**Background**

Machine shops want to load heavy parts between machines that stand close together. An ordinary arm's elbow hits the next machine, and hoses along its outside snag. They need a slim, floor-standing industrial arm with seven axes for 30 kg. Its elbow must be able to move aside while the tool stands still.

**Goals**

- Payload 30 kg, tool included. The load may put 117.6 N m on each of the two axes before the last, and 58.8 N m on the last.
- Reach from shoulder to wrist centre: at least 1,300 mm.
- Turn about the foot: at least ±160°.
- Speed: at least 110°/s on every axis, and 150°/s on the last three.
- Repeatability: ±0.2 mm.
- Two shifts a day. The usual cycle lifts the load from level reach to upright and returns empty.
- With the power cut, it holds its load in any pose. At switch-on it knows its pose without a homing move.

**Constraints**

- Width across the shoulder: at most 420 mm. No loose cables or hoses outside the arm.
- Mass: at most 400 kg, for the customers' hoists.
- Floor: M20 anchors on a 360 mm square, with 10 mm dowels at ±140 and ±180 mm from its centre.
- Tool face: ISO 9409-1-80-6-M8. The tool needs eight conductors and two 6 mm air lines.
- The existing controller cabinet takes three-phase 200 V, 3 kVA. It gives an axis at most 30 A at peak, and 24 V for auxiliaries.
- Dry, dusty halls, behind an interlocked fence.
- Volume: 150 a year. Works cost without the cabinet: at most €28,000.
- The maker is a machine builder with a small machining and assembly shop. Tools that need thousands of pieces to pay back are out, and fitters assemble each arm by hand.

## Design

**What the load asks of the shoulder**

The permitted 117.6 N m puts a 30 kg load 117.6 / (30 × 9.81) = 0.4 m from the wrist's bending axis. I choose 875 mm from shoulder to elbow and 610 mm from elbow to wrist, so the reach is 1,485 mm. Held level, the load alone puts 30 × 9.81 × 1.885 = 555 N m on the shoulder. I estimate 840 N m for 133 kg of moving arm and 10 for the harness, so J2 must hold 1,405 N m. The same sum at the elbow gives about 435 N m. These two figures size the arm.

**Where the seventh axis goes**

A track under a six-axis arm would be simple, but it takes floor between the machines and can't move the elbow while the tool stands still. I put the extra axis in the lower arm, as a roll. Rolls and pitches then alternate from the foot to the flange, and the elbow can swing round the line from shoulder to wrist.

**Slim joints with a hole through them**

A motor beside its reducer needs a belt or gears, and widens the joint. A housed motor behind the reducer blocks the way for cables. I stack everything round one hollow shaft: strain-wave reducer, frameless motor, brake and encoder. A cycloidal reducer takes shocks better, but with an open centre it usually needs a gear stage and an offset motor. The largest strain-wave units give 121:1 in one stage, with the circular spline as output, and their crossed rollers carry the next link.

The largest actuator is 186 mm long behind its output face. With both harness bends and covers, the shoulder is 183.5 + 182 = 365.5 mm wide.

**Four actuator sizes for seven joints**

Seven different actuators would mean small lots of everything. The cost aim decides for four sizes, L, M, S and T.

| Joints | Size | Rated / peak, N m | Load held, N m | Brake at the joint, N m |
|---|---|---|---|---|
| J1, J2 | L | 1,500 / 2,236 | 1,405 at J2 | 25 × 121 = 3,025 |
| J3, J4 | M | 630 / 1,070 | 435 | 8 × 121 = 968 |
| J5, J6 | S | 240 / 433 | 117.6 plus the hand | 4 × 101 = 404 |
| J7 | T | 100 / 178 | 58.8 | 2 × 81 = 162 |

A size smaller fails each time: M peaks below J2's 1,405 and its output bearing is rated for 1,670 N m of tilt against an estimated 2,550 at J1, S peaks at 433 against 435, and T is rated below 117.6. Using S at J7 as well would save a size, but its 142 mm reducer can't enter a wrist whose end is 119 mm across.

At 75% efficiency, lifting at J2 takes 1,405 / (121 × 0.75) = 15.5 N m of the motor's 22. Reaching 130°/s in 0.6 s adds 193 kg m² × 3.78 rad/s² = 730 N m, so the reducer sees 2,135 of its 2,236 N m. With the rotor's own inertia the motor needs 31.6 of its 33 N m. The estimated 29 A is only just inside the cabinet's 30 A; if it measures more, the run-up must be slower.

**Inside an actuator**

The hollow shaft is 42CrMo4, with hardened and ground seats. It steps down toward the rear, so no bearing is pressed over another's seat. L and M frames are cast iron, sand cast and turned. The smaller S and T frames are turned from aluminium bar.

The brake is set by springs and released by 24 V. Three screws of its own hold it, so the rear cap comes off while the arm stays held. An absolute 17-bit disc gives the rotor's angle at rest. Two magnets in the disc's hub and a battery-fed counter on each encoder board keep the turns: 3.3 Ah at an estimated 76 µA lasts about five years.

Grease, motor and encoder have separate rooms. One oil seal keeps grease from the motor. What weeps past the front seal drains into the guard tube, ahead of the encoder.

**Castings: iron to the elbow, aluminium beyond**

Welding these curved links would take many hours each, and die-casting tools can't pay back at 150 a year. Sand castings suit both volume and shape. Each pitch link has one core and open sides for milling, with 1.5° of draft and 3 mm of stock on machined faces.

The base is cast iron. Turret, shoulder, lower-arm tube and elbow are ductile iron, which is over twice as stiff as aluminium in the same outline. Upper arm, forearm and wrist are A356-T6, because their weight hangs farthest from J2. The forearm's tube has a wall of about 8 mm. Steel washers spread the load of the screws that clamp aluminium links.

Under the elbow, an aluminium adaptor takes J3's screw circle from 140 out to 168 mm. A straight driver can then pass the barrel to all nine elbow screws. Turret, elbow and forearm have plugged key holes for such screws.

**Fifteen lines through seven joints**

Slip rings would need air unions as well, at every joint. I run plain lines through the bores: fifteen at J1, three at J7. A guard tube keeps them off each turning shaft, and the smallest leaves 22.1 mm.

Seven rubber cushions under steel saddles grip the harness, so each joint twists only its own span. The cores are rated for 360° a metre. J6 is the tightest: 110° over 308 mm is 357° a metre. Its clamp stands on a pad in the forearm's neck to gain that length. The spare 2 mm must be checked as fitted. J7's lines run once round under the wrist's cover for the same reason.

**Covers without expensive moulds**

Injection moulds don't pay at this volume. Eight ABS covers are thermoformed on five forms, as the elbow's two sides, the wrist's two sides and the two harness openings each share one shape. Screws sit in drafted recesses, and rubber gaskets keep dust out.

**Building and servicing it**

Each actuator is built on the bench, and gets its output plate once it is in its link. The arm then grows outward from the base, link by link. The flange and the outlet with the tool's three lines follow, then the rest of the harness is drawn through the bores, and clamps and covers go on. Two M12 threads in the lower-arm tube take hoist rings under a spreader, each carrying 345 × 9.81 / 2 = 1.7 kN.

J2's cap, 205.6 mm across, leaves through a 208 mm window under its cover. J4 and J6 open in the same way, and J1 from below, once the arm is lifted off its floor. J3, J5 and J7 lie deep in their links, so their caps come off only on the bench. I accept that for slim links.

**Check against the brief**

- Payload and wrist moments: motors, reducers and brakes hold them by the ratings above. The output bearings' tilt is an estimate, so bearings and castings are to be tested under load. J2's 1,405 of 1,500 N m must be recalculated with weighed links.
- Reach: met, 1,485 mm against 1,300.
- Turn about the foot: to be checked once J1 has its mechanical stop. The controller allows ±180°. J1 has J2's rotor and speed, so a stop that gives way over the same 17° leaves ±163°, less room for the stop itself, and must leave ±160°.
- Speed: missed by J2 in the usual cycle, otherwise met by rating, 130°/s on J1 to J4 (110 asked), 170 on J5 and J6, and 200 on J7 (150 asked). J2's run-up in 0.6 s at full reach leaves only 4% of its motor's torque, and is to be tested. In the usual cycle J2 misses the 110°/s: to spare its reducer, it peaks at 52°/s. This stays open: J2 needs a reducer whose catalogue life holds at the 1,150 N m worked out below, or the buyer must be asked to allow 52°/s.
- Repeatability: to be tested. The encoder's step is under 0.001 mm at the flange, but it sits on the motor side and can't see the reducer's lost motion.
- Duty: missed at the speed asked, and to be tested. With gentle starts and stops at J2 it isn't shown: 945 of 969 N m rests on estimated weights, and the catalogue's hours must be set against two shifts a day. By weight alone, the usual cycle has an estimated cubic mean of 890 N m at J2, against 969 for the reducer's catalogue life. Starting and stopping in 0.6 s would raise it to about 1,300, and leave (969 / 1,300)³, or 41% of that life. In this cycle the controller therefore holds J2 to 30°/s², or 0.524 rad/s², which adds only 193 × 0.524 = 101 N m with the load. The cubic mean is then about 1,117 N m on the lift and 666 on the return, together ∛((1,117³ + 666³) / 2) = 945. A 5 kg tool that rides back makes it 966; a heavier one needs gentler starts still, and above about 16 kg even those don't help, as weight alone exceeds 969. This slows the cycle: 90° takes 2 × √(90 / 30) = 3.5 s each way instead of 1.3, and J2 peaks at 52°/s. Reaching the 110°/s asked within those 90° takes at least 110² / 90 = 134°/s², which would raise the cubic mean to about 1,150 and leave (969 / 1,150)³, or 60% of that life.
- Holding without power: met. The brakes hold at least twice the load at J2 to J7, and J1 stands upright and carries no weight in its turn.
- Pose at switch-on: to be tested, including the turn counter with a coasting rotor.
- Shoulder width: met, 365.5 mm against 420. Cables and hoses run inside.
- Mass: met at a design weight of 345 kg with harness, grease and paint, against 400. The first arm must be weighed.
- Floor and tool faces: the floor's is met, with M20 anchors on a 360 mm square and 10 mm dowels at ±140 and ±180 mm. The tool's has six M8 threads on 80 mm, but takes a centring spigot at most 6.5 mm long; if the standard allows longer ones, the outlet must sit deeper. The outlet in the flange carries an eight-pole socket and two air ports.
- Supply: to be tested. J2's estimated peak leaves only 1 A of the cabinet's 30, and the mean draw must be measured against 3 kVA.
- Dust: to be tested.
- Volume and tooling: met by sand castings, turned parts and thermoformed covers.
- Cost: not costed. Shared actuators, shared covers and simple tooling serve it, but parts and hours must be priced against the €28,000 before release.

The weak spots are known:

- Work that stays at full reach leaves J2's reducer (969 / 1,405)³, a third of its catalogue life, by weight alone; run-ups shorten it further. Such work needs a stronger reducer.
- The output bearings rely on the controller's limits. I estimate 2,550 N m of tilt at J1 against 3,250 rated, and several axes at full speed together could exceed the rating without those limits.
- A brake stop at J2 can put about 3,770 N m on J1's bearing. That relies on its static rating, so such stops should be rare. But every stop sets all brakes, so the motors must slow the arm first, or the bearing's life under such stops must be worked out.
- There are no hard stops. The controller's ranges also protect the harness, whose twist margin at J6 is only 1%. A control fault could swing a joint past its range and tear 200 V lines. Each joint needs a mechanical stop before release, so this need is missed. What has to be worked out is how each stop gives way. At full speed and reach, J2 brings ½ × (193 + 258) × 2.27² = 1,160 J, where 258 kg m² is its rotor as the joint feels it. The rotor's 665 J pass through the reducer, and at its limit of 2,236 N m they need 665 / 2,236 = 0.3 rad, or 17°, to run out once the motor is cut. Over 17° past J2's 125°, the weight of arm and load adds 1,405 × (cos 125° − cos 142°) = 300 J for the stop. The stops may therefore narrow the ranges. The model doesn't have them yet.

design.py (build123d, millimetres) builds the pieces and their assembly, and ends with product, the parts list, where each made piece names the folder of its shop programs. Its other words: bodies: what moves as one, the first standing still; joins: how the copies of a body hold; joints: a tree, each at 0 in the pose drawn; couples: gears, screws, belts and cables; cables: drawn only; order: each copy with the way it comes from, and how far; show: about six seconds of the product at work; stands: false if it is held, hung or bolted down; mounted: what a wall, door or bench holds; part_of: the larger machine; yearly: how many are made in a year; spec: the ratings, loads, sizes and flows of such a product; drives: what moves each axis; tools: tool points with their payload; unit: two parts of one bought reducer or screw. Part 1 of 4:

FILE: design.py
import functools
import math

from build123d import *


class Sizes:
    """A named list of sizes."""

    def __init__(self, **sizes):
        vars(self).update(sizes)


# ---------------------------------------------------------------- axes
SHOULDER_HEIGHT, LOWER_ARM, UPPER_ARM, HAND = 598, 875, 610, 217
ELBOW_BEND = 78
J1_OUTPUT, J3_OUTPUT = 308, 1193  # heights of the two output faces
SEAM = 2  # between two links
DRAFT, STOCK = 1.5, 3  # of the castings
LEAD_IN, CAST_LEAD_IN = 0.5, 1
SLIP, SEAT_PLAY, PRESS = 0.04, 0.14, 0.02  # on the diameter: a spigot in a reducer, a pilot in a casting, a key
K5, H6 = 0.01, 0.02  # a bearing's inner ring is so tight, and its outer ring so loose; that takes 8 um of the 15 to 58 of a C3 bearing
ON_FLOOR = (Align.CENTER, Align.CENTER, Align.MIN)
HANGING = (Align.CENTER, Align.CENTER, Align.MAX)
DOWN = Plane(origin=(0, 0, 0), x_dir=(-1, 0, 0), z_dir=(0, 0, -1))
OUTWARD = Plane(origin=(0, 0, 0), x_dir=(1, 0, 0), z_dir=(0, 1, 0))  # a link's cover side; its y runs down the neck
INWARD = Plane(origin=(0, 0, 0), x_dir=(-1, 0, 0), z_dir=(0, -1, 0))  # a link's seam side; its y runs down the neck

# ISO 4762 by size: head, key, pitch, clearance hole. All are class 12.9; those of links and actuators are set with thread locker.
# The toothed washers of the earth screws are left off
SCREWS = {m: Sizes(head=head, key=key, pitch=pitch, clear=clear) for m, head, key, pitch, clear in [
    (2, 3.8, 1.5, 0.4, 2.2), (2.5, 4.5, 2, 0.45, 2.9), (3, 5.5, 2.5, 0.5, 3.4), (4, 7, 3, 0.7, 4.5), (5, 8.5, 4, 0.8, 5.5),
    (6, 10, 5, 1, 6.6), (8, 13, 6, 1.25, 9), (10, 16, 8, 1.5, 11), (12, 18, 10, 1.75, 13.5), (20, 30, 17, 2.5, 22)]}
# ISO 7089, 300 HV, captive under each head that clamps an A356 link: 8.5 kN on an M5 press 155 MPa, and 20 kN on an M8 145 MPa.
WASHERS = {5: Sizes(bore=5.3, outside=10, thickness=1), 8: Sizes(bore=8.4, outside=16, thickness=1.6)}

# ---------------------------------------------------------------- actuators
# An actuator stands on its output face, z = 0, and reaches toward -z. Screws are (size, length); bearings (type, outside, width);
# seals (outside, width); the wave spring (fitted height, free height, newtons); port: the place of one of two grease ports, and its plug.
# roller: the diameter of the output bearing's rollers, and tilt: the N m that it is rated for. spigot: how far frame and output plate each reach into the reducer.
# plug_angle, earth_angle: of the motor connector and the earth lug on the rear cap. brake_iron: the width of the brake's inner pole, and the thickness of the yoke behind its coil.
L = Sizes(name="L", gear=58, ratio=120, outside=240, output=195, teeth=148, length=73, ring=16, roller=13, tilt=3250, spigot=5, wave=22, gear_kg=(6.1, 6.4, 1.7),
          mount_circle=226, mount_holes=16, mount_screw=(8, 90), unit_screw=(8, 70), output_circle=178, output_screw=(10, 45), dowel=(8, 30),
          wall=14, body=206, stator=186, air_gap=120, motor=56, end_turn=6, motor_nm=22, motor_kg=(6.1, 2.05), brake=24, brake_nm=25, brake_iron=(3.5, 4), brake_screw=(4, 12), brake_g=(2040, 950, 390, 190, 140),
          shaft=80, bore=68, nose=75, front_bearing=("6817", 110, 13), rear_bearing=("6816", 100, 10), spring=(2.5, 5, 400), seal=(100, 9), nose_seal=(90, 7), tail_seal=(70, 3), key=(8, 5, 32),
          web=(20, 7), collar=(105, 16), wave_circle=93, wave_screw=(5, 16), port=((42, 42), (6, 8)), plate_screw=(5, 16), plug_angle=165, earth_angle=188,
          cap_circle=196, cap_screw=(5, 35), cap_back=4, plate=12, plate_d=195, pilot=150, guard=(63.5, 60.2), power_d=8, rated=1500, peak=2236,
          clamp=Sizes(half=31, foot=42, rise=34, over=17.5, at=(60, 106)), lead=6, earth=3, earth_screw=(5, 8), plug=Sizes(width=21, height=20, length=34, hole=12, bush=4, aim=25, amps=35, grams=30))
M = Sizes(name="M", gear=45, ratio=120, outside=190, output=155, teeth=114, length=56, ring=13, roller=10, tilt=1670, spigot=5, wave=17, gear_kg=(2.9, 3.2, 0.77),
          mount_circle=180, mount_holes=16, mount_screw=(6, 65), unit_screw=(6, 50), output_circle=140, output_screw=(8, 35), dowel=(6, 24),
          wall=8, body=166, stator=150, air_gap=98, motor=28, end_turn=5, motor_nm=7, motor_kg=(1.7, 0.6), brake=16, brake_nm=8, brake_iron=(1.7, 3), brake_screw=(3, 10), brake_g=(1040, 290, 170, 85, 65),
          shaft=60, bore=50, nose=55, front_bearing=("6813", 85, 10), rear_bearing=("6812", 78, 10), spring=(2, 4, 300), seal=(80, 8), nose_seal=(63, 5), tail_seal=(54, 3), key=(8, 5, 20),
          web=(14, 5), collar=(81, 13), wave_circle=71, wave_screw=(4, 12), port=((32, -32), (6, 8)), plate_screw=(3, 8), plug_angle=165, earth_angle=188,
          cap_circle=158, cap_screw=(4, 30), cap_back=4, plate=6, plate_d=155, pilot=116, guard=(47.625, 44.3), power_d=7, rated=630, peak=1070,
          clamp=Sizes(half=23.5, foot=32, rise=18, over=16, at=(62, 93)), lead=5, earth=2.5, earth_screw=(4, 6), plug=Sizes(width=15, height=15, length=27, hole=11, bush=4, aim=25, amps=13, grams=14))
S = Sizes(name="S", gear=32, ratio=100, outside=142, output=110, teeth=82, length=42, ring=13, roller=9, tilt=840, spigot=4, wave=11, gear_kg=(1.3, 1.2, 0.24),
          mount_circle=132, mount_holes=12, mount_screw=(5, 45), unit_screw=(5, 35), output_circle=100, output_screw=(5, 25), dowel=(5, 20),
          wall=7, body=121, stator=108, air_gap=68, motor=24, end_turn=4, motor_nm=3.2, motor_kg=(0.8, 0.25), brake=15, brake_nm=4, brake_iron=(1.7, 3), brake_screw=(2.5, 10), brake_g=(485, 110, 85, 30, 45),
          shaft=45, bore=37, nose=42, front_bearing=("6810", 65, 7), rear_bearing=("6809", 58, 7), spring=(1.5, 3, 200), seal=(58, 4), nose_seal=(50, 4), tail_seal=(40, 3), key=(5, 3, 20),
          web=(10, 4), collar=(63, 10), wave_circle=55, wave_screw=(3, 8), port=((23, -23), (6, 8)), plate_screw=(3, 8), plug_angle=165, earth_angle=188,
          cap_circle=114.5, cap_screw=(3, 30), cap_back=4, plate=6, plate_d=110, pilot=80, guard=(34.925, 31.6), power_d=5.5, rated=240, peak=433,
          clamp=Sizes(half=19.5, foot=28, rise=17, over=11.5, at=(104, 65)), lead=3, earth=1.5, earth_screw=(3, 5), plug=Sizes(width=12, height=10, length=19, hole=9, bush=4, aim=25, amps=6, grams=6))
T = Sizes(name="T", gear=25, ratio=80, outside=110, output=85, teeth=64, length=34, ring=9, roller=5.5, tilt=280, spigot=4, wave=9, gear_kg=(0.6, 0.55, 0.12),
          mount_circle=102, mount_holes=12, mount_screw=(4, 40), unit_screw=(4, 30), output_circle=77, output_screw=(4, 25), dowel=(4, 16),
          wall=6, body=93, stator=82, air_gap=54, motor=21, end_turn=3, motor_nm=1.7, motor_kg=(0.4, 0.14), brake=14, brake_nm=2, brake_iron=(1.7, 3), brake_screw=(2, 8), brake_g=(252, 30, 43, 13, 32),
          shaft=35, bore=28, nose=32, front_bearing=("6808", 52, 7), rear_bearing=("6807", 47, 7), spring=(1, 2.5, 150), seal=(47, 4), nose_seal=(39, 4), tail_seal=(30, 3), key=(5, 3, 20),
          web=(10, 4), collar=(51, 8), wave_circle=44, wave_screw=(3, 8), port=((16, -16), (4, 4)), plate_screw=(3, 8), plug_angle=155, earth_angle=178,
          cap_circle=87.5, cap_screw=(2.5, 25), cap_back=2.5, plate=6, plate_d=104, pilot=62, guard=(25.4, 22.1), power_d=5.5, rated=100, peak=178,
          lead=3, earth=1.5, earth_screw=(2.5, 4), plug=S.plug)
AIR_GAP, PILOT_HEIGHT, ENCODER_ROOM, HUB_LENGTH, CORD = 0.4, 5, 11.5, 9, 1.5
PLATE = Sizes(boss=1.5, ring=3, screws=[60, 180, 300], sunk=0.3, dowel_play=0.4)  # the output plate's: boss under its middle; wall of its spigot; angles of its own screws, and how far their heads lie under its face; room round the reducer's dowel
BRAKE = Sizes(ring=1.5, screws=[30, 150, 280], under_head=3.7, sunk=0.3)  # ring: centres the rear cap. Its own screws are spaced unevenly, so that it fits one way only
DRAIN = Sizes(diameter=2, ahead=1.5)  # two holes in the guard tube, ahead of the tail seal
BOARD = Sizes(thickness=1.6, rise=2, radius=40, centre=-23, half=26, screws=[(7, 20), (7, -20)], plug=(10.5, 10.5), head=(2, 14, 8))  # about the middle of its straight edge
DISC = Sizes(seat=7.5, thickness=0.8, reach=12.5, bore=1.75, gap=0.25)  # reach, bore: its two radii over the shaft's; gap: round its hub
HUB = Sizes(rim=4.5, middle=4, flat=0.5, screw=(3, 4), magnet=(3, 2))  # the encoder's; middle: of its set screw and magnets, behind the brake
SPLINE = Sizes(root=2.8, tip=4.3, teeth=6, play=0.05)  # of the brake's hub, over the shaft's radius
DUST_SEAL = Sizes(section=4, width=4)
SLEEVE = Sizes(wall=1, ahead=1, behind=8)  # round the motor's lead, where it passes the brake
BUSH = Sizes(wall=2.5, flange=4.5, thickness=1.2, height=3, play=0.3, tight=0.08, lip=1.5)  # carries the guard tube's rear end; thickness: of its flange; lip: the output plate's, at its front end
CLOCK_PIN, CLOCK_DEPTH, STATOR_PIN = (5, 12), 7, (3, 6)
ENCODER_PLUG = Sizes(width=10, height=8, length=17, hole=7, bush=2.5, aim=-8, grams=3)  # bush: lines the hole in the rear cap; aim: a connector's angle on it
EAR = Sizes(radius=3.2, thickness=2.5, screw=(3, 5))  # holds a connector down
STRAP = Sizes(thickness=1.21, width=16, radius=1.5, screw=(3, 5), tail=4.5)
CUSHION = Sizes(thickness=10, squeeze=1.5, slit=0.3, grip=0.8, tongue=(22, 3))  # grip: a hole's size under its line's. The tongue stands in the window of its saddle
STRAP.window = (CUSHION.tongue[0], CUSHION.thickness)
# The harness. From J2 to J7: the actuator, and where its motor cable lies across and through the harness; its encoder cable lies opposite.
LANES = [(L, 14, 7), (M, -25, 0), (M, -5, -10), (S, -18.2, 0), (S, 3.1, 10), (T, 12.2, 0)]
TOOL_LINES = [0, -6.2, 6.2]  # across the harness: signal cable, red and blue hose
BEND, ENCODER_CABLE, TOOL_LINE = 3.2, 4.5, 6  # bend radius in diameters; two diameters
LOOP = Sizes(start=-15, turn=108, low=21, bypass=(0, -55, 60))  # the slack under J1, which lets the panel come off
# The slack that takes J7's twist: past the wrist's clamp the tool's lines turn back, one over the other, run round J6's axis under the cover, and come down side by side.
SLACK = Sizes(turn=-90, out=39, far=50, back=-33, pitch=6.6, dip=-75, under=(52, -100))  # turn, far: z of its ends; out, back: x of its legs; dip, under: where J7's own cables go down, and pass under it
# In each clamp a rubber cushion grips every line: its size, the first lane that passes it, and which way round and up the lanes lie.
CUSHIONS = {"base": (L, 0, -1, 1), "turret": (L, 1, 1, -1), "shoulder": (L, 1, 1, 1), "elbow": (M, 3, -1, 1), "upper arm": (M, 3, -1, -1), "forearm": (S, 4, 1, -1), "wrist": (S, 5, 1, 1)}
CLAMP_PAD = Sizes(face=30, width=64, start=78, end=112, corner=5)  # in the forearm's neck: its clamp stands here, far enough from the wrist's for J6's twist
CLAMP_PAD.lines = CLAMP_PAD.face + S.clamp.rise
for a in (L, M, S, T):
    a.seat = -a.length - a.wall  # the frame's flange lies on its link here
    a.motor_front = a.seat - 2
    a.motor_back = a.motor_front - a.motor
    a.brake_front = a.motor_back - 1.5
    a.brake_back = a.brake_front - a.brake
    a.brake_flange = BRAKE.under_head + a.brake_screw[0] + BRAKE.sunk
    a.rear = a.brake_back - ENCODER_ROOM - a.cap_back
    a.tail = a.brake_back - HUB_LENGTH  # the shaft's rear end
    a.wave_front = -a.spigot - 1.5
    a.plate_grip = a.plate - a.plate_screw[0] - PLATE.sunk
    a.track, a.hub_bore = a.shaft + 5, a.shaft - 2  # the shaft's steps: for front bearing and oil seal, and for the encoder's hub
    a.bearing_front = -a.web[0] - a.collar[1] - 1
    a.bearing_back = a.bearing_front - a.front_bearing[2]
    a.spring_at = a.bearing_back - a.spring[0]
    a.seal_at = a.spring_at - LEAD_IN - a.seal[1]
    a.spline_back = a.brake_back + DUST_SEAL.width + 1.5
    a.key_at = a.spline_back + 1 + a.key[2] / 2
    a.key_seat = a.key[0] - PRESS  # P9
    a.hub_front = a.brake_back - 0.5
    a.board_at = a.shaft / 2 + HUB.rim + 1
    a.lead_radius = a.stator / 2 - 4.5 - a.lead / 2
    a.top = a.plate + PILOT_HEIGHT

# ---------------------------------------------------------------- covers
# Contours: height over the rim, radius round the axis, half width and length of the tail, radius of the tail's corners.
# Screws: x, y and the way in which their recess opens, on one side. rim: the width of the seat under the cover.
SHOULDER_COVER = Sizes(name="Shoulder", form="tapered", wall=3.5, rim=19, screw=(5, 12), recess=17,
                       contours=[(0, 134, 104, 260, 26), (13, 133, 103, 259, 26), (19, 130, 100, 256, 26), (24, 121, 90, 244, 26), (36, 94, 64, 214, 20), (46, 58, 40, 186, 14), (51, 22, 16, 168, 9)],
                       screws=[(40, -117, -71), (113, -50, -24), (118, 54, 7), (104, 160, 7), (70, 250, 90)])
TURRET_COVER = Sizes(name="Turret", form="tapered", wall=3.5, rim=17, screw=(5, 12), recess=17,
                     contours=[(0, 121, 115, 190, 30), (10, 120, 114, 189, 30), (17, 115, 109, 184, 30), (28, 101, 93, 167, 30), (44, 76, 66, 138, 26), (56, 48, 40, 105, 20), (62.5, 20, 15, 70, 10)],
                     screws=[(42, -102, -68), (102, -42, -22), (107, 80, 2), (70, 180, 90)])  # the window under it lets J2's rear cap out
ELBOW_COVER = Sizes(name="Elbow", form="waisted", wall=3, rim=14.5, screw=(4, 10), recess=13,
                    contours=[(0, 99, 77, 150, 18), (15, 98, 76, 149, 18), (22, 95, 73, 147, 18), (28, 86, 65, 140, 18), (36, 68, 50, 120, 18), (42, 46, 33, 86, 14), (46, 18, 12, 44, 8)],
                    screws=[(0, -91, -90), (58, -70, -50), (88, -23, -15), (77, 48, 30), (69, 102, 0), (42, 142, 90)])
WRIST_COVER = Sizes(name="Wrist", form="waisted", wall=3, rim=14.5, screw=(4, 10), recess=13,
                    contours=[(0, 85, 60, 134, 16), (9, 84, 59, 133, 16), (14, 81, 56, 130, 16), (19, 73, 47, 116, 14), (27, 57, 33, 92, 12), (32, 38, 22, 68, 10), (35, 15, 10, 42, 7)],
                    screws=[(36, -68, -62), (75, -18, -13), (57, 52, 36), (36, 126, 90)])
HARNESS_COVER = Sizes(name="Harness", form="square", wall=2.5, rim=14.5, screw=(4, 10), recess=13,
                      contours=[(0, 62, 46, 62, 16), (20, 61, 45, 61, 16), (40, 59.5, 43.5, 59.5, 16), (48, 56, 40, 56, 16), (53, 47, 32, 47, 14), (55, 30, 18, 30, 10)],
                      screws=[(38, -35, 0), (38, 35, 0)])
# Elbow and wrist have the same cover on their far side
RECESS_DRAFT = 4
GASKET, GASKET_GAP = 1.2, 1  # as cut, and as squeezed

# ---------------------------------------------------------------- links
# A link stands about its pitch centre, with its cover on +y and its round end toward -z.
# Rows: z, half width, inner face y, cover face y, radius of the inner corners, radius of the cover's corners.
# rows give the outside; room, ring, lip, wall, flange, web and shroud give the inside
# The harness runs under the cover as far as z = run, and then round the corners (y, z) of way to the roll axis.
# inside, outside: the angles of the screws that hold it on a roll axis; pad: of their seats. Each inner screw goes straight in through a key hole.
# key_holes: by their angle, with the height of the plug that shuts each. big_hole: y, diameter, height of its plug. marks: where its zero marks lie, at seam and end.
# ledge: the height and step of the elbow's, and the length and radius of the wrist's.
# Turret, elbow and forearm hold a pitch actuator in their barrel and stand on a roll actuator's output.
TURRET = Sizes(cover=TURRET_COVER, pitch=L, roll=L, seam=1, rim=120, barrel=(130, 128), end=J1_OUTPUT + L.plate - SHOULDER_HEIGHT, foot=(118, 37, 18),
               rows=[(-256, 106, -98, 108, 100, 100), (-242, 102, -76, 112, 96, 76), (-229, 108, -52, 116, 100, 44), (-210, 118, -34, 117, 110, 20), (-186, 123, -20, 117, 116, 10),
                     (-146, 124, 3, 117, 90, 8), (-100, 125, 5, 117, 50, 8), (-50, 126, 5, 117, 30, 8), (0, 126, 5, 117, 24, 8)],
               ring=30, lip=14, wall=12, flange=16, run=-122, way=[(0, -242)], marks=(1, -90),
               room=[(-262, 84, -40, 100, 80, 60), (-240, 86, -38, 101, 82, 58), (-225, 94, -30, 103, 88, 44), (-205, 105, -17, 105, 96, 20), (-182, 110, -4, 105, 98, 10),
                     (-146, 112, 16, 105, 78, 8), (-100, 112, 22, 104, 44, 8), (-20, 108, 33, 103, 22, 8)],
               circle=L.output_circle, pad=19, inside=[45, 75, 105, 135], outside=[195, 225, 255, 285, 315, 345],
               key_holes={45: 106.5, 75: 124, 105: 124, 135: 106.5}, key_hole=18)
ELBOW = Sizes(cover=ELBOW_COVER, pitch=M, roll=M, seam=0, rim=62, barrel=(103, 104), end=-232, foot=(105, 72, 12), ledge=(26, 2),
              rows=[(-178, 100, -100, 59, 98, 50), (-167, 97, -92, 59, 92, 34), (-155, 89, -66, 59, 76, 14), (-143, 83, -26, 59, 48, 7), (-130, 81, -2, 59, 26, 5),
                    (-108, 81, 4, 59, 16, 5), (-78, 83, 4, 59, 14, 5), (-42, 93, 4, 59, 14, 5), (0, 97, 4, 59, 14, 5)],
              ring=22, lip=12, wall=9, flange=16, run=-96, way=[(32, -126), (0, -200)], marks=(-1, 90),
              room=[(-184, 88, -80, 50, 80, 30), (-168, 85, -62, 50, 70, 24), (-156, 78, -36, 50, 54, 12), (-142, 73, -4, 50, 34, 7), (-126, 72, 10, 50, 20, 6),
                    (-100, 72, 13, 50, 14, 6), (-70, 74, 15, 49, 12, 6), (-20, 78, 24, 48, 10, 6)],
              circle=168, pad=14, inside=[60, 80, 100, 120, 210, 240, 270, 300, 330], outside=[], port_holes=-148,
              key_holes={60: -160, 80: -160, 100: -160, 120: -160, 210: -160, 240: -160, 270: -160, 300: -160, 330: -160}, key_hole=14)
FOREARM = Sizes(cover=WRIST_COVER, pitch=S, roll=S, seam=12, rim=66, barrel=(88, 89), end=-303, skirt=-354.5, foot=None,
                rows=[(-354.5, 81, -81, 81, 80, 80), (-290, 81, -81, 81, 80, 80), (-215, 82, -82, 80, 81, 72), (-165, 81, -81, 71, 79, 44), (-140, 78, -75, 63, 75, 16), (-125, 72, -56, 63, 66, 8),
                      (-114, 67, -14, 63, 40, 6), (-100, 64, 14, 63, 20, 5), (-72, 66, 15, 63, 14, 5), (-40, 78, 15, 63, 14, 5), (0, 82, 15, 63, 14, 5)],
                ring=17, lip=12, wall=9, flange=10, run=-62, way=[(CLAMP_PAD.lines, -85), (CLAMP_PAD.lines, -124), (-25, -232), (0, -276)], marks=(1, -90),
                room=[(-293, 73, -73, 73, 72, 72), (-215, 74, -74, 72, 73, 66), (-168, 73, -73, 63, 71, 40), (-145, 70, -66, 56, 66, 16), (-132, 65, -48, 55, 58, 8),
                      (-120, 60, -6, 55, 36, 6), (-104, 56, 22, 54, 16, 6), (-70, 57, 24, 53, 12, 6), (-20, 60, 31, 52, 9, 6)],
                circle=S.output_circle, pad=13, inside=[45, 75, 105, 135, 195, 225, 255, 285, 315, 345], outside=[], hatch=(86, -222),
                key_holes={45: 78, 75: 86, 105: 86, 135: 78, 195: -119.5, 225: -123, 315: -123, 345: -119.5}, key_hole=11, big_hole=(-50, 38, -135))
# Shoulder, upper arm and wrist are screwed to a pitch actuator's output and carry the next roll actuator.
SHOULDER = Sizes(cover=SHOULDER_COVER, pitch=L, roll=None, seam=SEAM - TURRET.seam, rim=130, barrel=(132, 140), end=-296, foot=(117, 18, 4),
                 rows=[(-286, 111, -111, 112, 104, 102), (-275, 110, -103, 120, 102, 72), (-260, 109, -78, 126, 96, 26), (-240, 111, -40, 127, 84, 10), (-215, 115, -6, 127, 66, 8),
                       (-180, 118, 10, 127, 56, 8), (-130, 124, 10, 127, 56, 8), (-60, 131, 10, 127, 70, 8), (0, 132, 10, 127, 84, 8)],
                 web=16, shroud=(123, 133), run=-150, way=[(0, -278), (0, -335), (40, -390), (0, -445)], marks=(1, None),
                 room=[(-272, 88, -68, 102, 80, 46), (-256, 94, -48, 112, 80, 24), (-236, 100, -18, 115, 70, 10), (-211, 105, 8, 115, 56, 8), (-178, 108, 20, 115, 46, 8), (-125, 112, 21, 114, 46, 8), (-60, 104, 22, 113, 46, 8)])
UPPER = Sizes(cover=ELBOW_COVER, pitch=M, roll=S, seam=SEAM - ELBOW.seam, rim=88, barrel=(104, 105), end=-252, foot=None,
              rows=[(-252, 81, -81, 81, 80, 80), (-215, 81, -81, 81, 80, 80), (-180, 81, -81, 83, 80, 50), (-152, 81, -80, 85, 78, 12), (-134, 81, -75, 85, 75, 6), (-121, 81, -58, 85, 68, 6),
                    (-113, 81, -26, 85, 56, 6), (-105, 82, 5, 85, 44, 6), (-78, 86, 6, 85, 40, 6), (-42, 94, 6, 85, 40, 6), (0, 97, 6, 85, 40, 6)],
              web=14, shroud=(97.5, 105), ring=17, run=-121, way=[(0, -140)], marks=(-1, -90),
              room=[(-235, 72, -72, 72, 71, 71), (-180, 73, -73, 74, 72, 46), (-154, 73, -72, 76, 70, 12), (-138, 73, -66, 76, 67, 7), (-127, 73, -48, 76, 60, 6), (-119, 73, -16, 76, 48, 6),
                    (-110, 73, 14, 76, 36, 6), (-85, 75, 16, 75, 32, 6), (-50, 76, 18, 74, 32, 6)])
WRIST = Sizes(cover=WRIST_COVER, pitch=S, roll=T, seam=SEAM - FOREARM.seam, rim=68, barrel=(88, 89), end=-195, foot=None, ledge=(18, 59.5),
              rows=[(-195, 61.5, -61.5, 61.5, 60.5, 60.5), (-178, 62, -62, 62, 61, 61), (-155, 62, -62, 63, 61, 52), (-136, 63, -62, 65, 61, 12), (-114, 63, -61, 65, 60, 6), (-100, 63, -58, 65, 58, 5),
                    (-93, 63, -40, 65, 50, 5), (-89, 63, -8, 65, 36, 5), (-70, 67, -6, 65, 30, 5), (-40, 78, -6, 65, 30, 5), (0, 82, -6, 65, 30, 5)],
              web=10, shroud=(73, 79), ring=15, run=-86, way=[(0, -86)], marks=(1, 0),
              room=[(-142, 54, -54, 55, 53, 20), (-128, 55, -54, 56, 53, 11), (-112, 55, -54, 56, 53, 6), (-102.5, 55, -51, 56, 52, 6), (-98.5, 55, -34, 56, 44, 6), (-94.5, 55, -5, 56, 36, 6),
                    (-86, 55, 0, 56, 33, 6), (-50, 54, 1, 55, 28, 6)])
# A zero mark is a flute on each side of a seam. Lined up, two marks fix the motor's turn (3 degrees of the joint or more); the disc's recorded angle gives the rest.
MARK = Sizes(width=3.175, length=15, short=9, upper=(-181, -197), depth=1.2)  # upper, depth: of the elbow's second flute, over its ledge
# Small blind holes in the skin: diameter, depth, and the radius, angle and height of each.
DIMPLES = {"Base": (6, 5, [(145, -66, 245)]), "Turret": (6, 6, [(118, 10, -250), (118, 10, -263)]), "Wrist": (4, 3, [(62, 115, -172), (62, 127, -172)])}

# ---------------------------------------------------------------- base, tube and flange
FOOT = Sizes(side=420, thickness=24, pad=22, corner=30, bolts=360, dowels=[(x, y) for x in (140, -140) for y in (180, -180)], dowel=10, pad_line=292, spot=46, jacks=[(188, 146), (188, -146)],
             relief=(120, 4), lug=(-125, 22, 5))  # relief: width and height, under three sides; lug: x, width and reach
# More of the small blind holes, in flat faces: the plane in which their drill starts, and their places on it.
FLAT_DIMPLES = {"Base": (Plane.XY.offset(FOOT.thickness), [(85, 198), (110, 198)]), "Turret": (Plane.YZ.offset(TURRET.rows[-1][1]), [(94, -125)])}
CONE = Sizes(foot=179, top=148, height=208, neck=146, rim=261, wall=26, ring=30, blend=10)
FLOOR = Sizes(recess=340, depth=6.5, thickness=1.9, circle=327, screws=4, screw=(4, 8))  # shuts the base from below
BOX = Sizes(rear=-260, width=242, height=175, wall=12, frame=14, opening=(192, 124), middle=88)
PANEL = Sizes(thickness=4.76, width=230, height=166, screw=(5, 12), screws=[*[(x, y) for x in (-107, 107) for y in (-73, 0, 73)], (0, -73), (0, 73)],
              tool=(0, 2), air=[(-32, 2), (32, 2)], earth=(76, 0), board=(-30, 38), battery=(62, 40))
POWER_SOCKET = Sizes(at=(-52, -38), body=93, cut_out=(86, 35), screws=(103, 32))  # bulkhead housing of size 16B
SIGNAL_SOCKET = Sizes(at=(56, -38), body=73, cut_out=(66, 35), screws=(83, 32))  # bulkhead housing of size 10B
LID = Sizes(size=(78, 54), thickness=3.04, window=(60, 34), screws=[(x, y) for x in (-33, 33) for y in (-21, 21)], screw=(4, 8))  # carries the battery
JUNCTION = Sizes(size=(118, 36), thickness=1.6, rise=7, spacer=(6, 3.2), screws=[(-54, 0), (0, 0), (54, 0)], plugs=[(-39 + 13 * k, 11) for k in range(7)], feed=(-18, -11), battery=(28, -11))
COLLAR = Sizes(flange=153, flange_top=286, ring=(133, 129), top=318, lip=(99, 304), circle=278, screws=12, screw=(6, 30), under_head=18)
TUBE = Sizes(foot=SHOULDER_HEIGHT - SHOULDER.end, radius=103, wall=9, flange=(118, 12), floor=16, circle=144, screws=12, screw=(8, 30), pad=16, pilot=120, bore=104, ring=22, hatch=(108, 1048), dowel=(8, 20), dowel_at=92)
# Two threads for hoist rings, over the arm's centre of gravity; a set screw shuts each. seat: diameter and depth; boss: its diameter, and the radius that it comes in to
HOIST = Sizes(height=1020, angles=[45, 225], plug=(12, 12), seat=(32, 3), boss=(34, 81))
RIBS = Sizes(count=8, radius=12, height=2.5, length=22)  # round the tube's upper end
ADAPTOR = Sizes(radius=105, skirt=8, under_head=14, screw=(8, 35))
FLANGE = Sizes(diameter=100, thickness=14, circle=80, thread=8, centring=50, dowel=8, under_head=9)  # ISO 9409-1-80-6-M8
OUTLET = Sizes(flange=41, thickness=2.5, depth=8, play=0.2, screws=[(0, 16.5), (0, -16.5)], screw=(3, 6), head=(6.72, 1.86),  # its screws are countersunk, and leave the centring bore free to 6.5
               socket=(0, -5.2), ports=[(5.4, 3.9), (-5.4, 3.9)])
OUTLET_SOCKET = Sizes(thread=9, pitch=0.5, length=9, flange=(10, 1.5), back=(8, 8), mouth=(7, 7))  # a push-pull socket of size 0; each pair is a diameter and a length
NIPPLE = Sizes(thread=(5, 4), hexagon=(7, 3), barb=(4.8, 8), bore=2.5)  # for a hose of 6 x 4
PLUG = Sizes(length=5, oversize=0.4, hole=(24, 20), boss=(46, 7))  # the blanking plugs, how far their holes are drilled over and under them, and the boss under the big one
ANCHOR = Sizes(screw=(20, 46), spacer=(34, 21, 24))  # the bolts end at the mounting face, without their part in the floor


# ================================================================ sketches and bodies that several pieces share
def polar(radius, angle):
    return radius * math.cos(math.radians(angle)), radius * math.sin(math.radians(angle))


def bolt_circle(diameter, count, start=0):
    return [polar(diameter / 2, start + 360 * k / count) for k in range(count)]


def at_angles(diameter, angles):
    return [polar(diameter / 2, angle) for angle in angles]


def cover_screws(cover):
    return [*cover.screws, *[(-x, y, 180 - way) for x, y, way in cover.screws if x]]


def turned(profile, axis=Axis.Z):
    """A solid of revolution from (radius, place along the axis) corners."""
    with BuildPart() as part:
        with BuildSketch(Plane.XZ if axis == Axis.Z else Plane.XY):
            Polygon(*profile, align=None)
        revolve(axis=axis)
    return part.part


def evenly(rows, count):
    """Rows at even steps, on curves that pass through the given ones and never overshoot them."""
    steps = [math.hypot(b[0] - a[0], max(abs(v - u) for u, v in zip(a[1:], b[1:]))) for a, b in zip(rows, rows[1:])]
    rates = [[(v - u) / h for u, v in zip(a, b)] for a, b, h in zip(rows, rows[1:], steps)]
    slopes = [rates[0], *([2 * p * q / (p + q) if p * q > 0 else 0 for p, q in zip(a, b)] for a, b in zip(rates, rates[1:])), rates[-1]]
    out = []
    for i in range(count):
        s, k = i * sum(steps) / (count - 1), 0
        while k < len(steps) - 1 and s > steps[k]:
            s, k = s - steps[k], k + 1
        t, h = s / steps[k], steps[k]
        out.append([(1 + 2 * t) * (1 - t) ** 2 * a + t * (1 - t) ** 2 * h * p + t * t * (3 - 2 * t) * b + t * t * (t - 1) * h * q for a, b, p, q in zip(rows[k], rows[k + 1], slopes[k], slopes[k + 1])])
    return out


def half_section(z, half, inner, outer, inner_radius, outer_radius, slope=0):
    """The edges of a link's section on the +x side of the parting, drafted from it. slope: of the inner face, along the link."""
    squeeze = min(1, (outer - inner - 2) / (inner_radius + outer_radius + 0.03 * (2 * half - inner_radius - outer_radius)))
    corners = []
    for y, way, radius, steep in ((inner, -1, inner_radius, math.hypot(1, 0.8 * slope)), (outer, 1, outer_radius, 1)):
        r, lean = min(radius * squeeze, half - 1), math.radians(DRAFT * steep)
        centre = Vector(half - r, y - way * (r / math.cos(lean) + (half - r) * math.tan(lean)), z)
        corners.append([Vector(0, y, z), *(centre + Vector(r * math.sin(a), way * r * math.cos(a)) for a in (lean, math.pi / 4, math.pi / 2))])
    a, b = corners[0], corners[1][::-1]
    return [Edge.make_line(*a[:2]), Edge.make_three_point_arc(*a[1:]), Edge.make_line(a[3], b[0]), Edge.make_three_point_arc(*b[:3]), Edge.make_line(*b[2:])]


def neck(rows):
    """A link's flowing body, lofted through its rows from the round end to the pitch axis."""
    rows = evenly(rows, 40)
    halves = [half_section(*row, (b[2] - a[2]) / (b[0] - a[0])) for a, row, b in zip(rows[:1] + rows, rows, rows[1:] + rows[-1:])]
    return Solid.make_loft([Wire([*edges, *(e.mirror(Plane.YZ) for e in edges)]) for edges in halves])


def keyhole(radius, half, length, corner, form):
    """The outline of a cover and its seat: round about the origin, with a tail along +y; or square."""
    foot = Vector(half - corner, length - corner)
    if form == "square":
        with BuildSketch() as square:
            RectangleRounded(2 * half, 2 * length, corner)
        return square.wire()
    if form == "waisted":
        blend = radius * 0.7
        hollow = Vector(half + blend, math.sqrt((radius + blend) ** 2 - (half + blend) ** 2))
        leave, flank = hollow.normalized() * radius, Vector(1, 0)
        side = [Edge.make_three_point_arc(leave, hollow - (hollow.normalized() + flank).normalized() * blend, hollow - flank * blend), Edge.make_line(hollow - flank * blend, foot + flank * corner)]
    else:
        flank = Vector(*polar(1, math.degrees(math.atan2(foot.Y, foot.X) - math.acos((radius - corner) / foot.length))))
        leave = flank * radius
        side = [Edge.make_line(leave, foot + flank * corner)]
    side.append(Edge.make_three_point_arc(foot + flank * corner, foot + (flank + Vector(0, 1)).normalized() * corner, foot + Vector(0, corner)))
    return Wire([Edge.make_three_point_arc((-leave.X, leave.Y), (0, -radius), leave), *side, Edge.make_line((foot.X, length), (-foot.X, length)), *(e.mirror(Plane.YZ) for e in side)])


def cover_outline(cover, grow=0):
    radius, half, length, corner = cover.contours[0][1:]
    return Face(keyhole(radius + grow, half + grow, length + grow, max(corner + grow, 6), cover.form))


def dome(cover, wall=0):
    """A cover's crown, lofted through its contours; with a wall, the room under it."""
    rows, inner = evenly(cover.contours, 32), []
    if wall:  # the room runs on below the rim
        rows[:0] = [[a + k * (a - b) for a, b in zip(*rows[:2])] for k in (3, 2, 1)]
    for k, row in enumerate(rows):
        below, above = rows[max(k - 1, 0)], rows[min(k + 1, len(rows) - 1)]
        slopes = [math.atan2(above[0] - below[0], below[i] - above[i]) for i in (1, 2, 3)]
        drop = wall * math.cos(slopes[0])
        shifts = [(wall - drop * math.cos(slope)) / math.sin(slope) for slope in slopes]
        inner.append((row[0] - drop, *(size - shift for size, shift in zip(row[1:4], shifts)), row[4] - shifts[1]))
    return Solid.make_loft([Pos(0, 0, height) * keyhole(*sizes, cover.form) for height, *sizes in inner])


def tube_of(outside, inside, low, high):
    return turned([(inside / 2, low), (outside / 2, low), (outside / 2, high), (inside / 2, high)])


def drum(plane, radius, low, high, edge=0):
    """A cylinder along a plane's normal, with both edges rounded."""
    with BuildPart() as part:
        with BuildSketch(plane.offset(low)):
            Circle(radius)
        extrude(amount=high - low)
        if edge:
            fillet(part.edges().filter_by(GeomType.CIRCLE), edge)
    return part.part


# Holes go into the metal against their plane's normal. The shop's programs read the same lists.
def drilled(plane, points, diameter, depth):
    return Sizes(kind="drill", plane=plane, points=points, diameter=diameter, depth=depth, through=True)


def cleared(plane, points, screw, depth):
    return drilled(plane, points, SCREWS[screw[0]].clear, depth)


def dimples(name):
    diameter, depth, places = DIMPLES.get(name, (0, 0, []))
    faces = [(Plane((*polar(radius + 2, angle), z), z_dir=(*polar(1, angle), 0)), [(0, 0)]) for radius, angle, z in places] + ([FLAT_DIMPLES[name]] if name in FLAT_DIMPLES else [])
    return [Sizes(kind="drill", plane=plane, points=points, diameter=diameter, depth=depth + 2, through=False) for plane, points in faces]


def marked(plane, point, length=MARK.length):
    """A zero mark, in the rim that stands under a face; point: in the piece."""
    return Sizes(kind="mark", plane=plane, points=[tuple(plane.to_local_coords(Vector(point)))[:2]], diameter=MARK.width, depth=length, through=False)


def sunk(plane, points, diameter, depth):
    return Sizes(kind="sink", plane=plane, points=points, diameter=diameter, depth=depth, through=False)


def reamed(plane, points, diameter, depth, through=False, run_out=1):
    """run_out: how far the drill goes on under a blind one."""
    return Sizes(kind="ream", plane=plane, points=points, diameter=diameter, depth=depth, through=through, run_out=run_out)


def bored(plane, diameter, depth):
    """A cored hole that is machined to size, with a lead-in."""
    return Sizes(kind="bore", plane=plane, points=[(0, 0)], diameter=diameter, depth=depth, through=True)


def tapped(plane, points, screw, grip=0, through=0, core=0, fine=0):
    """For a screw that passes grip before it enters; or through a wall of that thickness. core: the depth to which the drill goes on. fine: a pitch other than the coarse one."""
    pitch = fine or SCREWS[screw[0]].pitch
    depth = through or screw[1] - grip + 1.5 * pitch
    return Sizes(kind="tap", plane=plane, points=points, diameter=screw[0], pitch=pitch, fine=bool(fine), depth=depth, through=bool(through), run_out=core + 0.3 - depth if core else 1.5 * pitch)


def drill_holes(lists):
    """Cuts lists of holes from the part that is being built."""
    tools = []
    for holes in lists:
        steps = [(holes.diameter / 2, 0), (holes.diameter / 2, -holes.depth)]
        if holes.kind == "tap" and not holes.through:
            core = (holes.diameter - holes.pitch) / 2
            steps += [(core, -holes.depth), (core, -holes.depth - holes.run_out)]
        if holes.kind == "ream" and holes.run_out and not holes.through:
            core = round(holes.diameter - 0.2, 1) / 2
            steps += [(core, -holes.depth), (core, -holes.depth - holes.run_out)]
        if holes.kind == "bore":
            steps[:1] = [(holes.diameter / 2 + CAST_LEAD_IN, 0), (holes.diameter / 2, -CAST_LEAD_IN)]
        tool = turned([(0, 0), *steps, (0, steps[-1][1])])
        tools += [holes.plane.location * Pos(x, y) * tool for x, y in holes.points]
    if tools:
        add(tools, mode=Mode.SUBTRACT)


# ================================================================ the actuators' own pieces, all
C = LEAD_IN


def mount_points(a, unit=False):
    """The reducer's outer ring of holes: four of them hold it to the frame, the others hold both to the link."""
    return [point for k, point in enumerate(bolt_circle(a.mount_circle, a.mount_holes, 180 / a.mount_holes)) if (k % (a.mount_holes // 4) == 0) == unit]


def output_points(a):
    return bolt_circle(a.output_circle, 12, 15)


def wave_points(a):
    return bolt_circle(a.wave_circle, 4)


def dowel_point(a):
    return [(a.output_circle / 2, 0)]


def cap_points(a):
    return bolt_circle(a.cap_circle, 3, 90)


def brake_points(a):
    return at_angles(a.cap_circle, BRAKE.screws)


def plate_points(a):
    return at_angles(a.output_circle, PLATE.screws)


def clock_point(a):
    return [(a.mount_circle / 2, 0)]


def port_points(a):
    (x, y), _ = a.port
    return [(x, y), (-x, y)]


def connector_points(a):
    """Where the motor's and the encoder's lead come through the rear cap."""
    return [polar(a.lead_radius, a.plug_angle), (a.board_at + BOARD.plug[0], BOARD.plug[1])]


def connectors(a):
    """Motor and encoder connector, each with its place on the back of the rear cap."""
    return [(plug, DOWN.offset(-a.rear).location * Pos(-x, y) * Rot(0, 0, plug.aim)) for plug, (x, y) in zip((a.plug, ENCODER_PLUG), connector_points(a))]


def ear_point(plug):
    return -math.copysign(plug.width / 2 + EAR.radius, plug.aim), 0


def earth_point(a):
    """On the back of the rear cap, seen from behind."""
    return polar(a.cap_circle / 2, 180 - a.earth_angle)


def clamp_points(a, side):
    return [(-a.clamp.foot, a.clamp.at[side]), (a.clamp.foot, a.clamp.at[side])]


def frame_profile(a):
    """Its bores, from the front: front bearing and wave spring, oil seal, a waist that both of them stop on, rear bearing, stator."""
    front_seat, seal, rear_seat, stator = (a.front_bearing[1] + H6) / 2, a.seal[0] / 2, (a.rear_bearing[1] + H6) / 2, a.stator / 2
    waist, hub, body, spigot, flange = (a.track + a.rear_bearing[1]) / 4 - 0.5, a.front_bearing[1] / 2 + a.wall / 2 + 1, (a.body - SEAT_PLAY) / 2, (a.output - SLIP) / 2, a.outside / 2
    front, wall, shoulder, end = a.bearing_front, a.spigot - a.length, a.seat + a.rear_bearing[2], a.brake_back + a.brake_flange
    return [(front_seat + C, front), (hub - C, front), (hub, front - C), (hub, wall), (spigot - C, wall), (spigot, wall - C), (spigot, -a.length),
            (flange - C, -a.length), (flange, -a.length - C), (flange, a.seat + C), (flange - C, a.seat), (body, a.seat), (body, end + 1), (body - 1, end),
            (stator + C, end), (stator, end + C), (stator, a.motor_front - a.end_turn), (stator - 2, a.motor_front - a.end_turn), (stator - 2, a.seat),
            (rear_seat + C, a.seat), (rear_seat, a.seat + C), (rear_seat, shoulder), (waist + 0.3, shoulder), (waist, shoulder + 0.3), (waist, a.seal_at - 0.3), (waist + 0.3, a.seal_at),
            (seal, a.seal_at), (seal, a.spring_at - C), (seal + C, a.spring_at), (front_seat, a.spring_at), (front_seat, front - C)]


def stator_pin_plane(a):
    return Plane(origin=(a.body / 2, 0, a.motor_back + a.end_turn + 4), x_dir=(0, 1, 0), z_dir=(1, 0, 0))


def frame_holes(a):
    """From the flange, from the motor's end, and from the side."""
    flange, end = Plane.XY.offset(-a.length), DOWN.offset(-a.brake_back - a.brake_flange)
    return [cleared(flange, mount_points(a), a.mount_screw, a.wall), tapped(flange, mount_points(a, unit=True), a.unit_screw, through=a.wall), reamed(flange, clock_point(a), CLOCK_PIN[0] + 0.02, a.wall, through=True),
            tapped(end, cap_points(a), a.cap_screw, a.brake_flange + ENCODER_ROOM + a.cap_back), tapped(end, [(-x, y) for x, y in brake_points(a)], a.brake_screw, BRAKE.under_head),
            reamed(stator_pin_plane(a), [(0, 0)], STATOR_PIN[0], (a.body - a.stator) / 2 + 0.5, through=True)]


@functools.cache
def make_frame(a):
    with BuildPart() as frame:
        with BuildSketch(Plane.XZ):
            Polygon(*frame_profile(a), align=None)
        revolve(axis=Axis.Z)
        drill_holes(frame_holes(a))
    return frame.part


def shaft_profile(a):
    """It steps down toward the rear, so that no ring is pressed over another's seat: front bearing, the oil seal's track, rear bearing, a slip fit for rotor and brake hub, encoder hub. The tail seal sits in its bore."""
    bore, nose, collar, pocket = a.bore / 2, (a.nose - 0.02) / 2, a.collar[0] / 2, a.tail_seal[0] / 2
    front_seat, track, rear_seat, slip, hub = (a.track + K5) / 2, (a.track - 0.05) / 2, (a.shaft + K5) / 2, (a.shaft - 0.03) / 2, (a.hub_bore - 0.02) / 2
    front, back, shoulder, end = a.nose_seal[1] - PLATE.boss + 1, a.bearing_front + 1, a.seat + a.rear_bearing[2], a.tail
    return [(bore + 0.3, front), (nose - C, front), (nose, front - 1), (nose, -a.web[0]), (collar - C, -a.web[0]), (collar, -a.web[0] - C), (collar, back + C), (collar - C, back), (front_seat + 1.5, back), (front_seat + 1.5, a.bearing_front),
            (front_seat, a.bearing_front), (front_seat, a.bearing_back), (track, a.bearing_back - C), (track, shoulder + 1), (track - C, shoulder),
            (rear_seat, shoulder), (rear_seat, a.seat + C), (slip, a.seat), (slip, a.hub_front + 0.6), (slip - 0.3, a.hub_front),
            (hub, a.hub_front), (hub, end + C), (hub - 0.3, end), (pocket + 0.3, end), (pocket, end + 0.3), (pocket, end + a.tail_seal[1]), (bore, end + a.tail_seal[1]), (bore, front - 0.3)]


def flat_plane(a):
    """The flat under the encoder hub's set screw, facing +y; it runs from here to the shaft's end."""
    return Plane(origin=(0, a.hub_bore / 2 - HUB.flat, a.hub_front - 1), x_dir=(0, 0, 1), z_dir=(0, 1, 0))


def key_plane(a):
    """The floor of the key seat, facing +y."""
    return Plane(origin=(0, a.shaft / 2 - 0.6 * a.key[1], a.key_at), x_dir=(0, 0, 1), z_dir=(0, 1, 0))


def shaft_holes(a):
    return [tapped(Plane.XY.offset(-a.web[0]), wave_points(a), a.wave_screw, a.web[1])]


@functools.cache
def make_shaft(a):
    with BuildPart() as shaft:
        with BuildSketch(Plane.XZ):
            Polygon(*shaft_profile(a), align=None)
        revolve(axis=Axis.Z)
        with BuildSketch(key_plane(a)):
            SlotOverall(a.key[2] - a.key[0] + a.key_seat, a.key_seat)
        extrude(amount=a.key[1], mode=Mode.SUBTRACT)
        with BuildSketch(flat_plane(a)):
            Rectangle(HUB_LENGTH, a.shaft, align=(Align.MAX, Align.CENTER))
        extrude(amount=2 * HUB.flat, mode=Mode.SUBTRACT)
        drill_holes(shaft_holes(a))
    return shaft.part


def hub_profile(a):
    """The glass disc is centred by its track and bonded to the hub's face with an elastic glue. Glass and steel 420 differ by 2e-6 a kelvin: 0.01 on the largest hub at 80 C."""
    bore, rim, spigot = a.hub_bore / 2, a.shaft / 2 + HUB.rim, a.shaft / 2 + DISC.bore - DISC.gap
    front, seat, end = a.hub_front, a.brake_back - DISC.seat, a.tail
    return [(bore + 0.4, front), (rim - 0.3, front), (rim, front - 0.3), (rim, seat), (spigot, seat), (spigot, end + 0.3), (spigot - 0.3, end), (bore + 0.3, end), (bore, end + 0.3), (bore, front - 0.4)]


def hub_plane(a, angle):
    return Plane(origin=(*polar(a.shaft / 2 + HUB.rim, angle), a.brake_back - HUB.middle), x_dir=(0, 0, 1), z_dir=(*polar(1, angle), 0))


def hub_holes(a):
    """For the set screw, and for the turn counter's two magnets: one shows its north pole and one its south."""
    return [tapped(hub_plane(a, 90), [(0, 0)], HUB.screw, through=HUB.rim + 1.5), *(sunk(hub_plane(a, angle), [(0, 0)], HUB.magnet[0] + 0.1, HUB.magnet[1] + 0.2) for angle in (0, 180))]


@functools.cache
def make_encoder_hub(a):
    with BuildPart() as hub:
        with BuildSketch(Plane.XZ):
            Polygon(*hub_profile(a), align=None)
        revolve(axis=Axis.Z)
        drill_holes(hub_holes(a))
    return hub.part


def cap_profile(a):
    rim, room, hole, front, floor = a.body / 2 - 0.2, a.stator / 2, a.guard[0] / 2 + BUSH.wall, a.brake_back, a.brake_back - ENCODER_ROOM
    return [(room + 0.3, front), (rim - 0.3, front), (rim, front - 0.3), (rim, a.rear + C), (rim - C, a.rear), (hole + 0.3, a.rear), (hole, a.rear + 0.3), (hole, floor - 0.3), (hole + 0.3, floor), (room, floor), (room, front - 0.3)]


def cap_holes(a):
    back = Plane.XY.offset(a.rear + a.cap_back)
    ears = [tuple((place * Pos(*ear_point(plug))).position)[:2] for plug, place in connectors(a)]
    return [cleared(Plane.XY.offset(a.brake_back), cap_points(a), a.cap_screw, ENCODER_ROOM + a.cap_back),
            *(drilled(back, [at], plug.hole, a.cap_back) for at, plug in zip(connector_points(a), (a.plug, ENCODER_PLUG))),
            tapped(DOWN.offset(-a.rear), [earth_point(a)], a.earth_screw, lug_sizes(a.earth_screw[0]).thickness),
            tapped(back, ears + (clamp_points(a, 0) if a in (L, M) else []), EAR.screw, through=a.cap_back)]

@functools.cache
def make_rear_cap(a):
    with BuildPart() as cap:
        with BuildSketch(Plane.XZ):
            Polygon(*cap_profile(a), align=None)
        revolve(axis=Axis.Z)
        drill_holes(cap_holes(a))
    return cap.part


def plate_profile(a):
    rim, pilot, spigot, guard, lip, seal = a.plate_d / 2, (a.pilot - SEAT_PLAY) / 2, (a.teeth + 1 - SLIP) / 2, a.guard[0] / 2 + 0.03, a.guard[1] / 2, a.nose_seal[0] / 2
    pocket, relief, top, ring, boss = a.nose_seal[1] - PLATE.boss, a.nose / 2 + 1, a.top, spigot - PLATE.ring, -PLATE.boss
    return [(lip + 0.7, top), (pilot - 1, top), (pilot, top - 1), (pilot, a.plate), (rim - C, a.plate), (rim, a.plate - C), (rim, C), (rim - C, 0), (spigot, 0), (spigot, C - a.spigot), (spigot - C, -a.spigot),
            (ring + 0.3, -a.spigot), (ring, 0.3 - a.spigot), (ring, boss), (seal + C, boss), (seal, boss + C), (seal, pocket),
            (relief, pocket), (relief, pocket + 2), (guard + 0.3, pocket + 2), (guard, pocket + 2.3), (guard, top - BUSH.lip), (lip, top - BUSH.lip), (lip, top - 0.7)]


def plate_holes(a):
    """The two grease ports open into the reducer: one takes the gun's nipple while the other lets old grease and air out. Their plugs are set with sealant.

    Three sunk screws of its own keep the plate on the reducer while the next link is off. Its spigot alone centres it: the reducer's dowel passes it freely, and clocks the next link.
    """
    face, top = Plane.XY.offset(a.plate), Plane.XY.offset(a.top)
    holes = [cleared(face, output_points(a), a.output_screw, a.plate), drilled(face, dowel_point(a), a.dowel[0] + PLATE.dowel_play, a.plate), tapped(top, port_points(a), a.port[1], core=a.top + PLATE.boss),
             sunk(face, plate_points(a), SCREWS[a.plate_screw[0]].head + 0.5, a.plate - a.plate_grip), cleared(Plane.XY.offset(a.plate_grip), plate_points(a), a.plate_screw, a.plate_grip)]
    return holes + ([tapped(top, OUTLET.screws, OUTLET.screw, OUTLET.thickness), marked(face, (-a.plate_d / 2, 0, a.plate), a.plate + C)] if a is T else [])


@functools.cache
def make_output_plate(a):
    with BuildPart() as plate:
        with BuildSketch(Plane.XZ):
            Polygon(*plate_profile(a), align=None)
        revolve(axis=Axis.Z)
        drill_holes(plate_holes(a))
    return plate.part


def guard_profile(a):
    outside, inside, top = a.guard[0] / 2, a.guard[1] / 2, a.top - BUSH.lip
    return [(inside + 0.3, top), (outside - 0.3, top), (outside, top - 0.3), (outside, a.rear + 1.5), (outside - C, a.rear), (inside + 0.3, a.rear), (inside, a.rear + 0.3), (inside, top - 0.3)]


def guard_holes(a):
    """What the nose seal weeps stops at the tail seal, and leaves by these into the harness's way."""
    z, wall = a.tail + a.tail_seal[1] + DRAIN.ahead, (a.guard[0] - a.guard[1]) / 2
    return [drilled(Plane((side * a.guard[0] / 2, 0, z), z_dir=(side, 0, 0)), [(0, 0)], DRAIN.diameter, wall + 0.5) for side in (1, -1)]


@functools.cache
def make_guard_tube(a):
    with BuildPart() as guard:
        with BuildSketch(Plane.XZ):
            Polygon(*guard_profile(a), align=None)
        revolve(axis=Axis.Z)
        drill_holes(guard_holes(a))
    return guard.part


def bush_profile(a):
    """It carries the guard tube's rear end and shuts the encoder's room there; its lip keeps the tube in, and the harness off the tube's edge.

    Its flange lies inside the cap and its lip behind the tube, so that it is shut in both ways, hot or cold; the press only holds it until the tube is in.
    """
    bore, seat, flange, lip = (a.guard[0] + BUSH.play) / 2, a.guard[0] / 2 + BUSH.wall + BUSH.tight / 2, a.guard[0] / 2 + BUSH.flange, a.guard[1] / 2
    floor, stop, end = a.rear + a.cap_back, a.rear - 0.5, a.rear - BUSH.height
    front = floor + BUSH.thickness
    return [(bore + C, front), (flange - 0.3, front), (flange, front - 0.3), (flange, floor), (seat, floor), (seat, end + C), (seat - C, end), (lip + 1.5, end), (lip, end + 1.5), (lip, stop), (bore, stop), (bore, front - C)]


@functools.cache
def make_guard_bush(a):
    with BuildPart() as bush:
        with BuildSketch(Plane.XZ):
            Polygon(*bush_profile(a), align=None)
        revolve(axis=Axis.Z)
    return bush.part


def sleeve_length(a):
    return SLEEVE.ahead + a.brake + SLEEVE.behind


@functools.cache
def make_lead_sleeve(a):
    """It keeps the motor's lead off the armature and the lining; both its ends are sealed with silicone."""
    with BuildPart() as sleeve:
        with BuildSketch():
            Circle(a.lead / 2 + SLEEVE.wall)
            Circle(a.lead / 2, mode=Mode.SUBTRACT)
        extrude(amount=sleeve_length(a))
    return sleeve.part


@functools.cache
def make_encoder_board():
    with BuildPart() as board:
        with BuildSketch():
            with Locations((BOARD.centre, 0)):
                Circle(BOARD.radius)
            Rectangle(BOARD.radius, 2 * BOARD.half, align=(Align.MIN, Align.CENTER), mode=Mode.INTERSECT)
            with Locations(*BOARD.screws):
                Circle(SCREWS[2].clear / 2, mode=Mode.SUBTRACT)
        extrude(amount=BOARD.thickness)
    return board.part


@functools.cache
def make_harness_clamp(a):
    """A saddle bent from strip; it squeezes the cushion onto the harness."""
    t, k = STRAP.thickness, a.clamp
    leg, top, tip = k.half + t / 2, k.rise + k.over + t / 2, k.foot + STRAP.tail
    with BuildPart() as clamp:
        with BuildSketch(Plane.XZ):
            with BuildLine():
                FilletPolyline((-tip, t / 2), (-leg, t / 2), (-leg, top), (leg, top), (leg, t / 2), (tip, t / 2), radius=STRAP.radius + t / 2)
            trace(line_width=t)
        extrude(amount=STRAP.width / 2, both=True)
        with Locations((0, 0, top)):
            Box(*STRAP.window, 2 * t, mode=Mode.SUBTRACT)
        drill_holes([cleared(Plane.XY.offset(t), [(-k.foot, 0), (k.foot, 0)], STRAP.screw, t)])
    return clamp.part


def cushion_holes(name):
    """Across, over the seat, and diameter. In the wrist the tool's lines lie one over the other, and J7's cables beside the lowest."""
    a, first, side, way = CUSHIONS[name]
    stacked = name == "wrist"
    lines = [(side * k * across, way * through + stacked * min(TOOL_LINES), diameter) for size, across, through in LANES[first:] for k, diameter in ((1, size.power_d), (-1, ENCODER_CABLE))]
    lines += [(0, shift, TOOL_LINE) if stacked else (shift, 0, TOOL_LINE) for shift in TOOL_LINES]
    return [(x, a.clamp.rise + y, diameter - CUSHION.grip) for x, y, diameter in lines]


@functools.cache
def make_cushion(name):
    """Each line has its own hole, and a slit opens each row. It is higher than its saddle, which squeezes the slits shut."""
    a, holes = CUSHIONS[name][0], cushion_holes(name)
    edge = math.copysign(a.clamp.half, max(holes, key=lambda hole: abs(hole[0]) + hole[2])[0])
    with BuildPart() as cushion:
        with BuildSketch():
            with Locations((0, -CUSHION.squeeze)):
                RectangleRounded(2 * a.clamp.half, a.clamp.rise + a.clamp.over + CUSHION.squeeze, STRAP.radius, align=(Align.CENTER, Align.MIN))
            with Locations((0, a.clamp.rise + a.clamp.over)):
                Rectangle(*CUSHION.tongue, align=(Align.CENTER, Align.MIN))
            for x, y, diameter in holes:
                with Locations((x, y)):
                    Circle(diameter / 2, mode=Mode.SUBTRACT)
                with Locations((edge, y)):
                    Rectangle(2 * abs(edge - x), CUSHION.slit, mode=Mode.SUBTRACT)
        extrude(amount=CUSHION.thickness)
    return cushion.part


# ================================================================ the actuators' bought parts, all
def roller_height(a):
    return -(a.length + a.ring) / 2 + 1


def ring_radii(a):
    """Where the two O-rings lie: in the flexspline's brim, and in the output face."""
    return a.output / 2 + 3, a.teeth / 2 + 2.5


def groove(radius, face, way):
    return [(radius - way, face), (radius - way, face + way * 1.15), (radius + way, face + way * 1.15), (radius + way, face)]
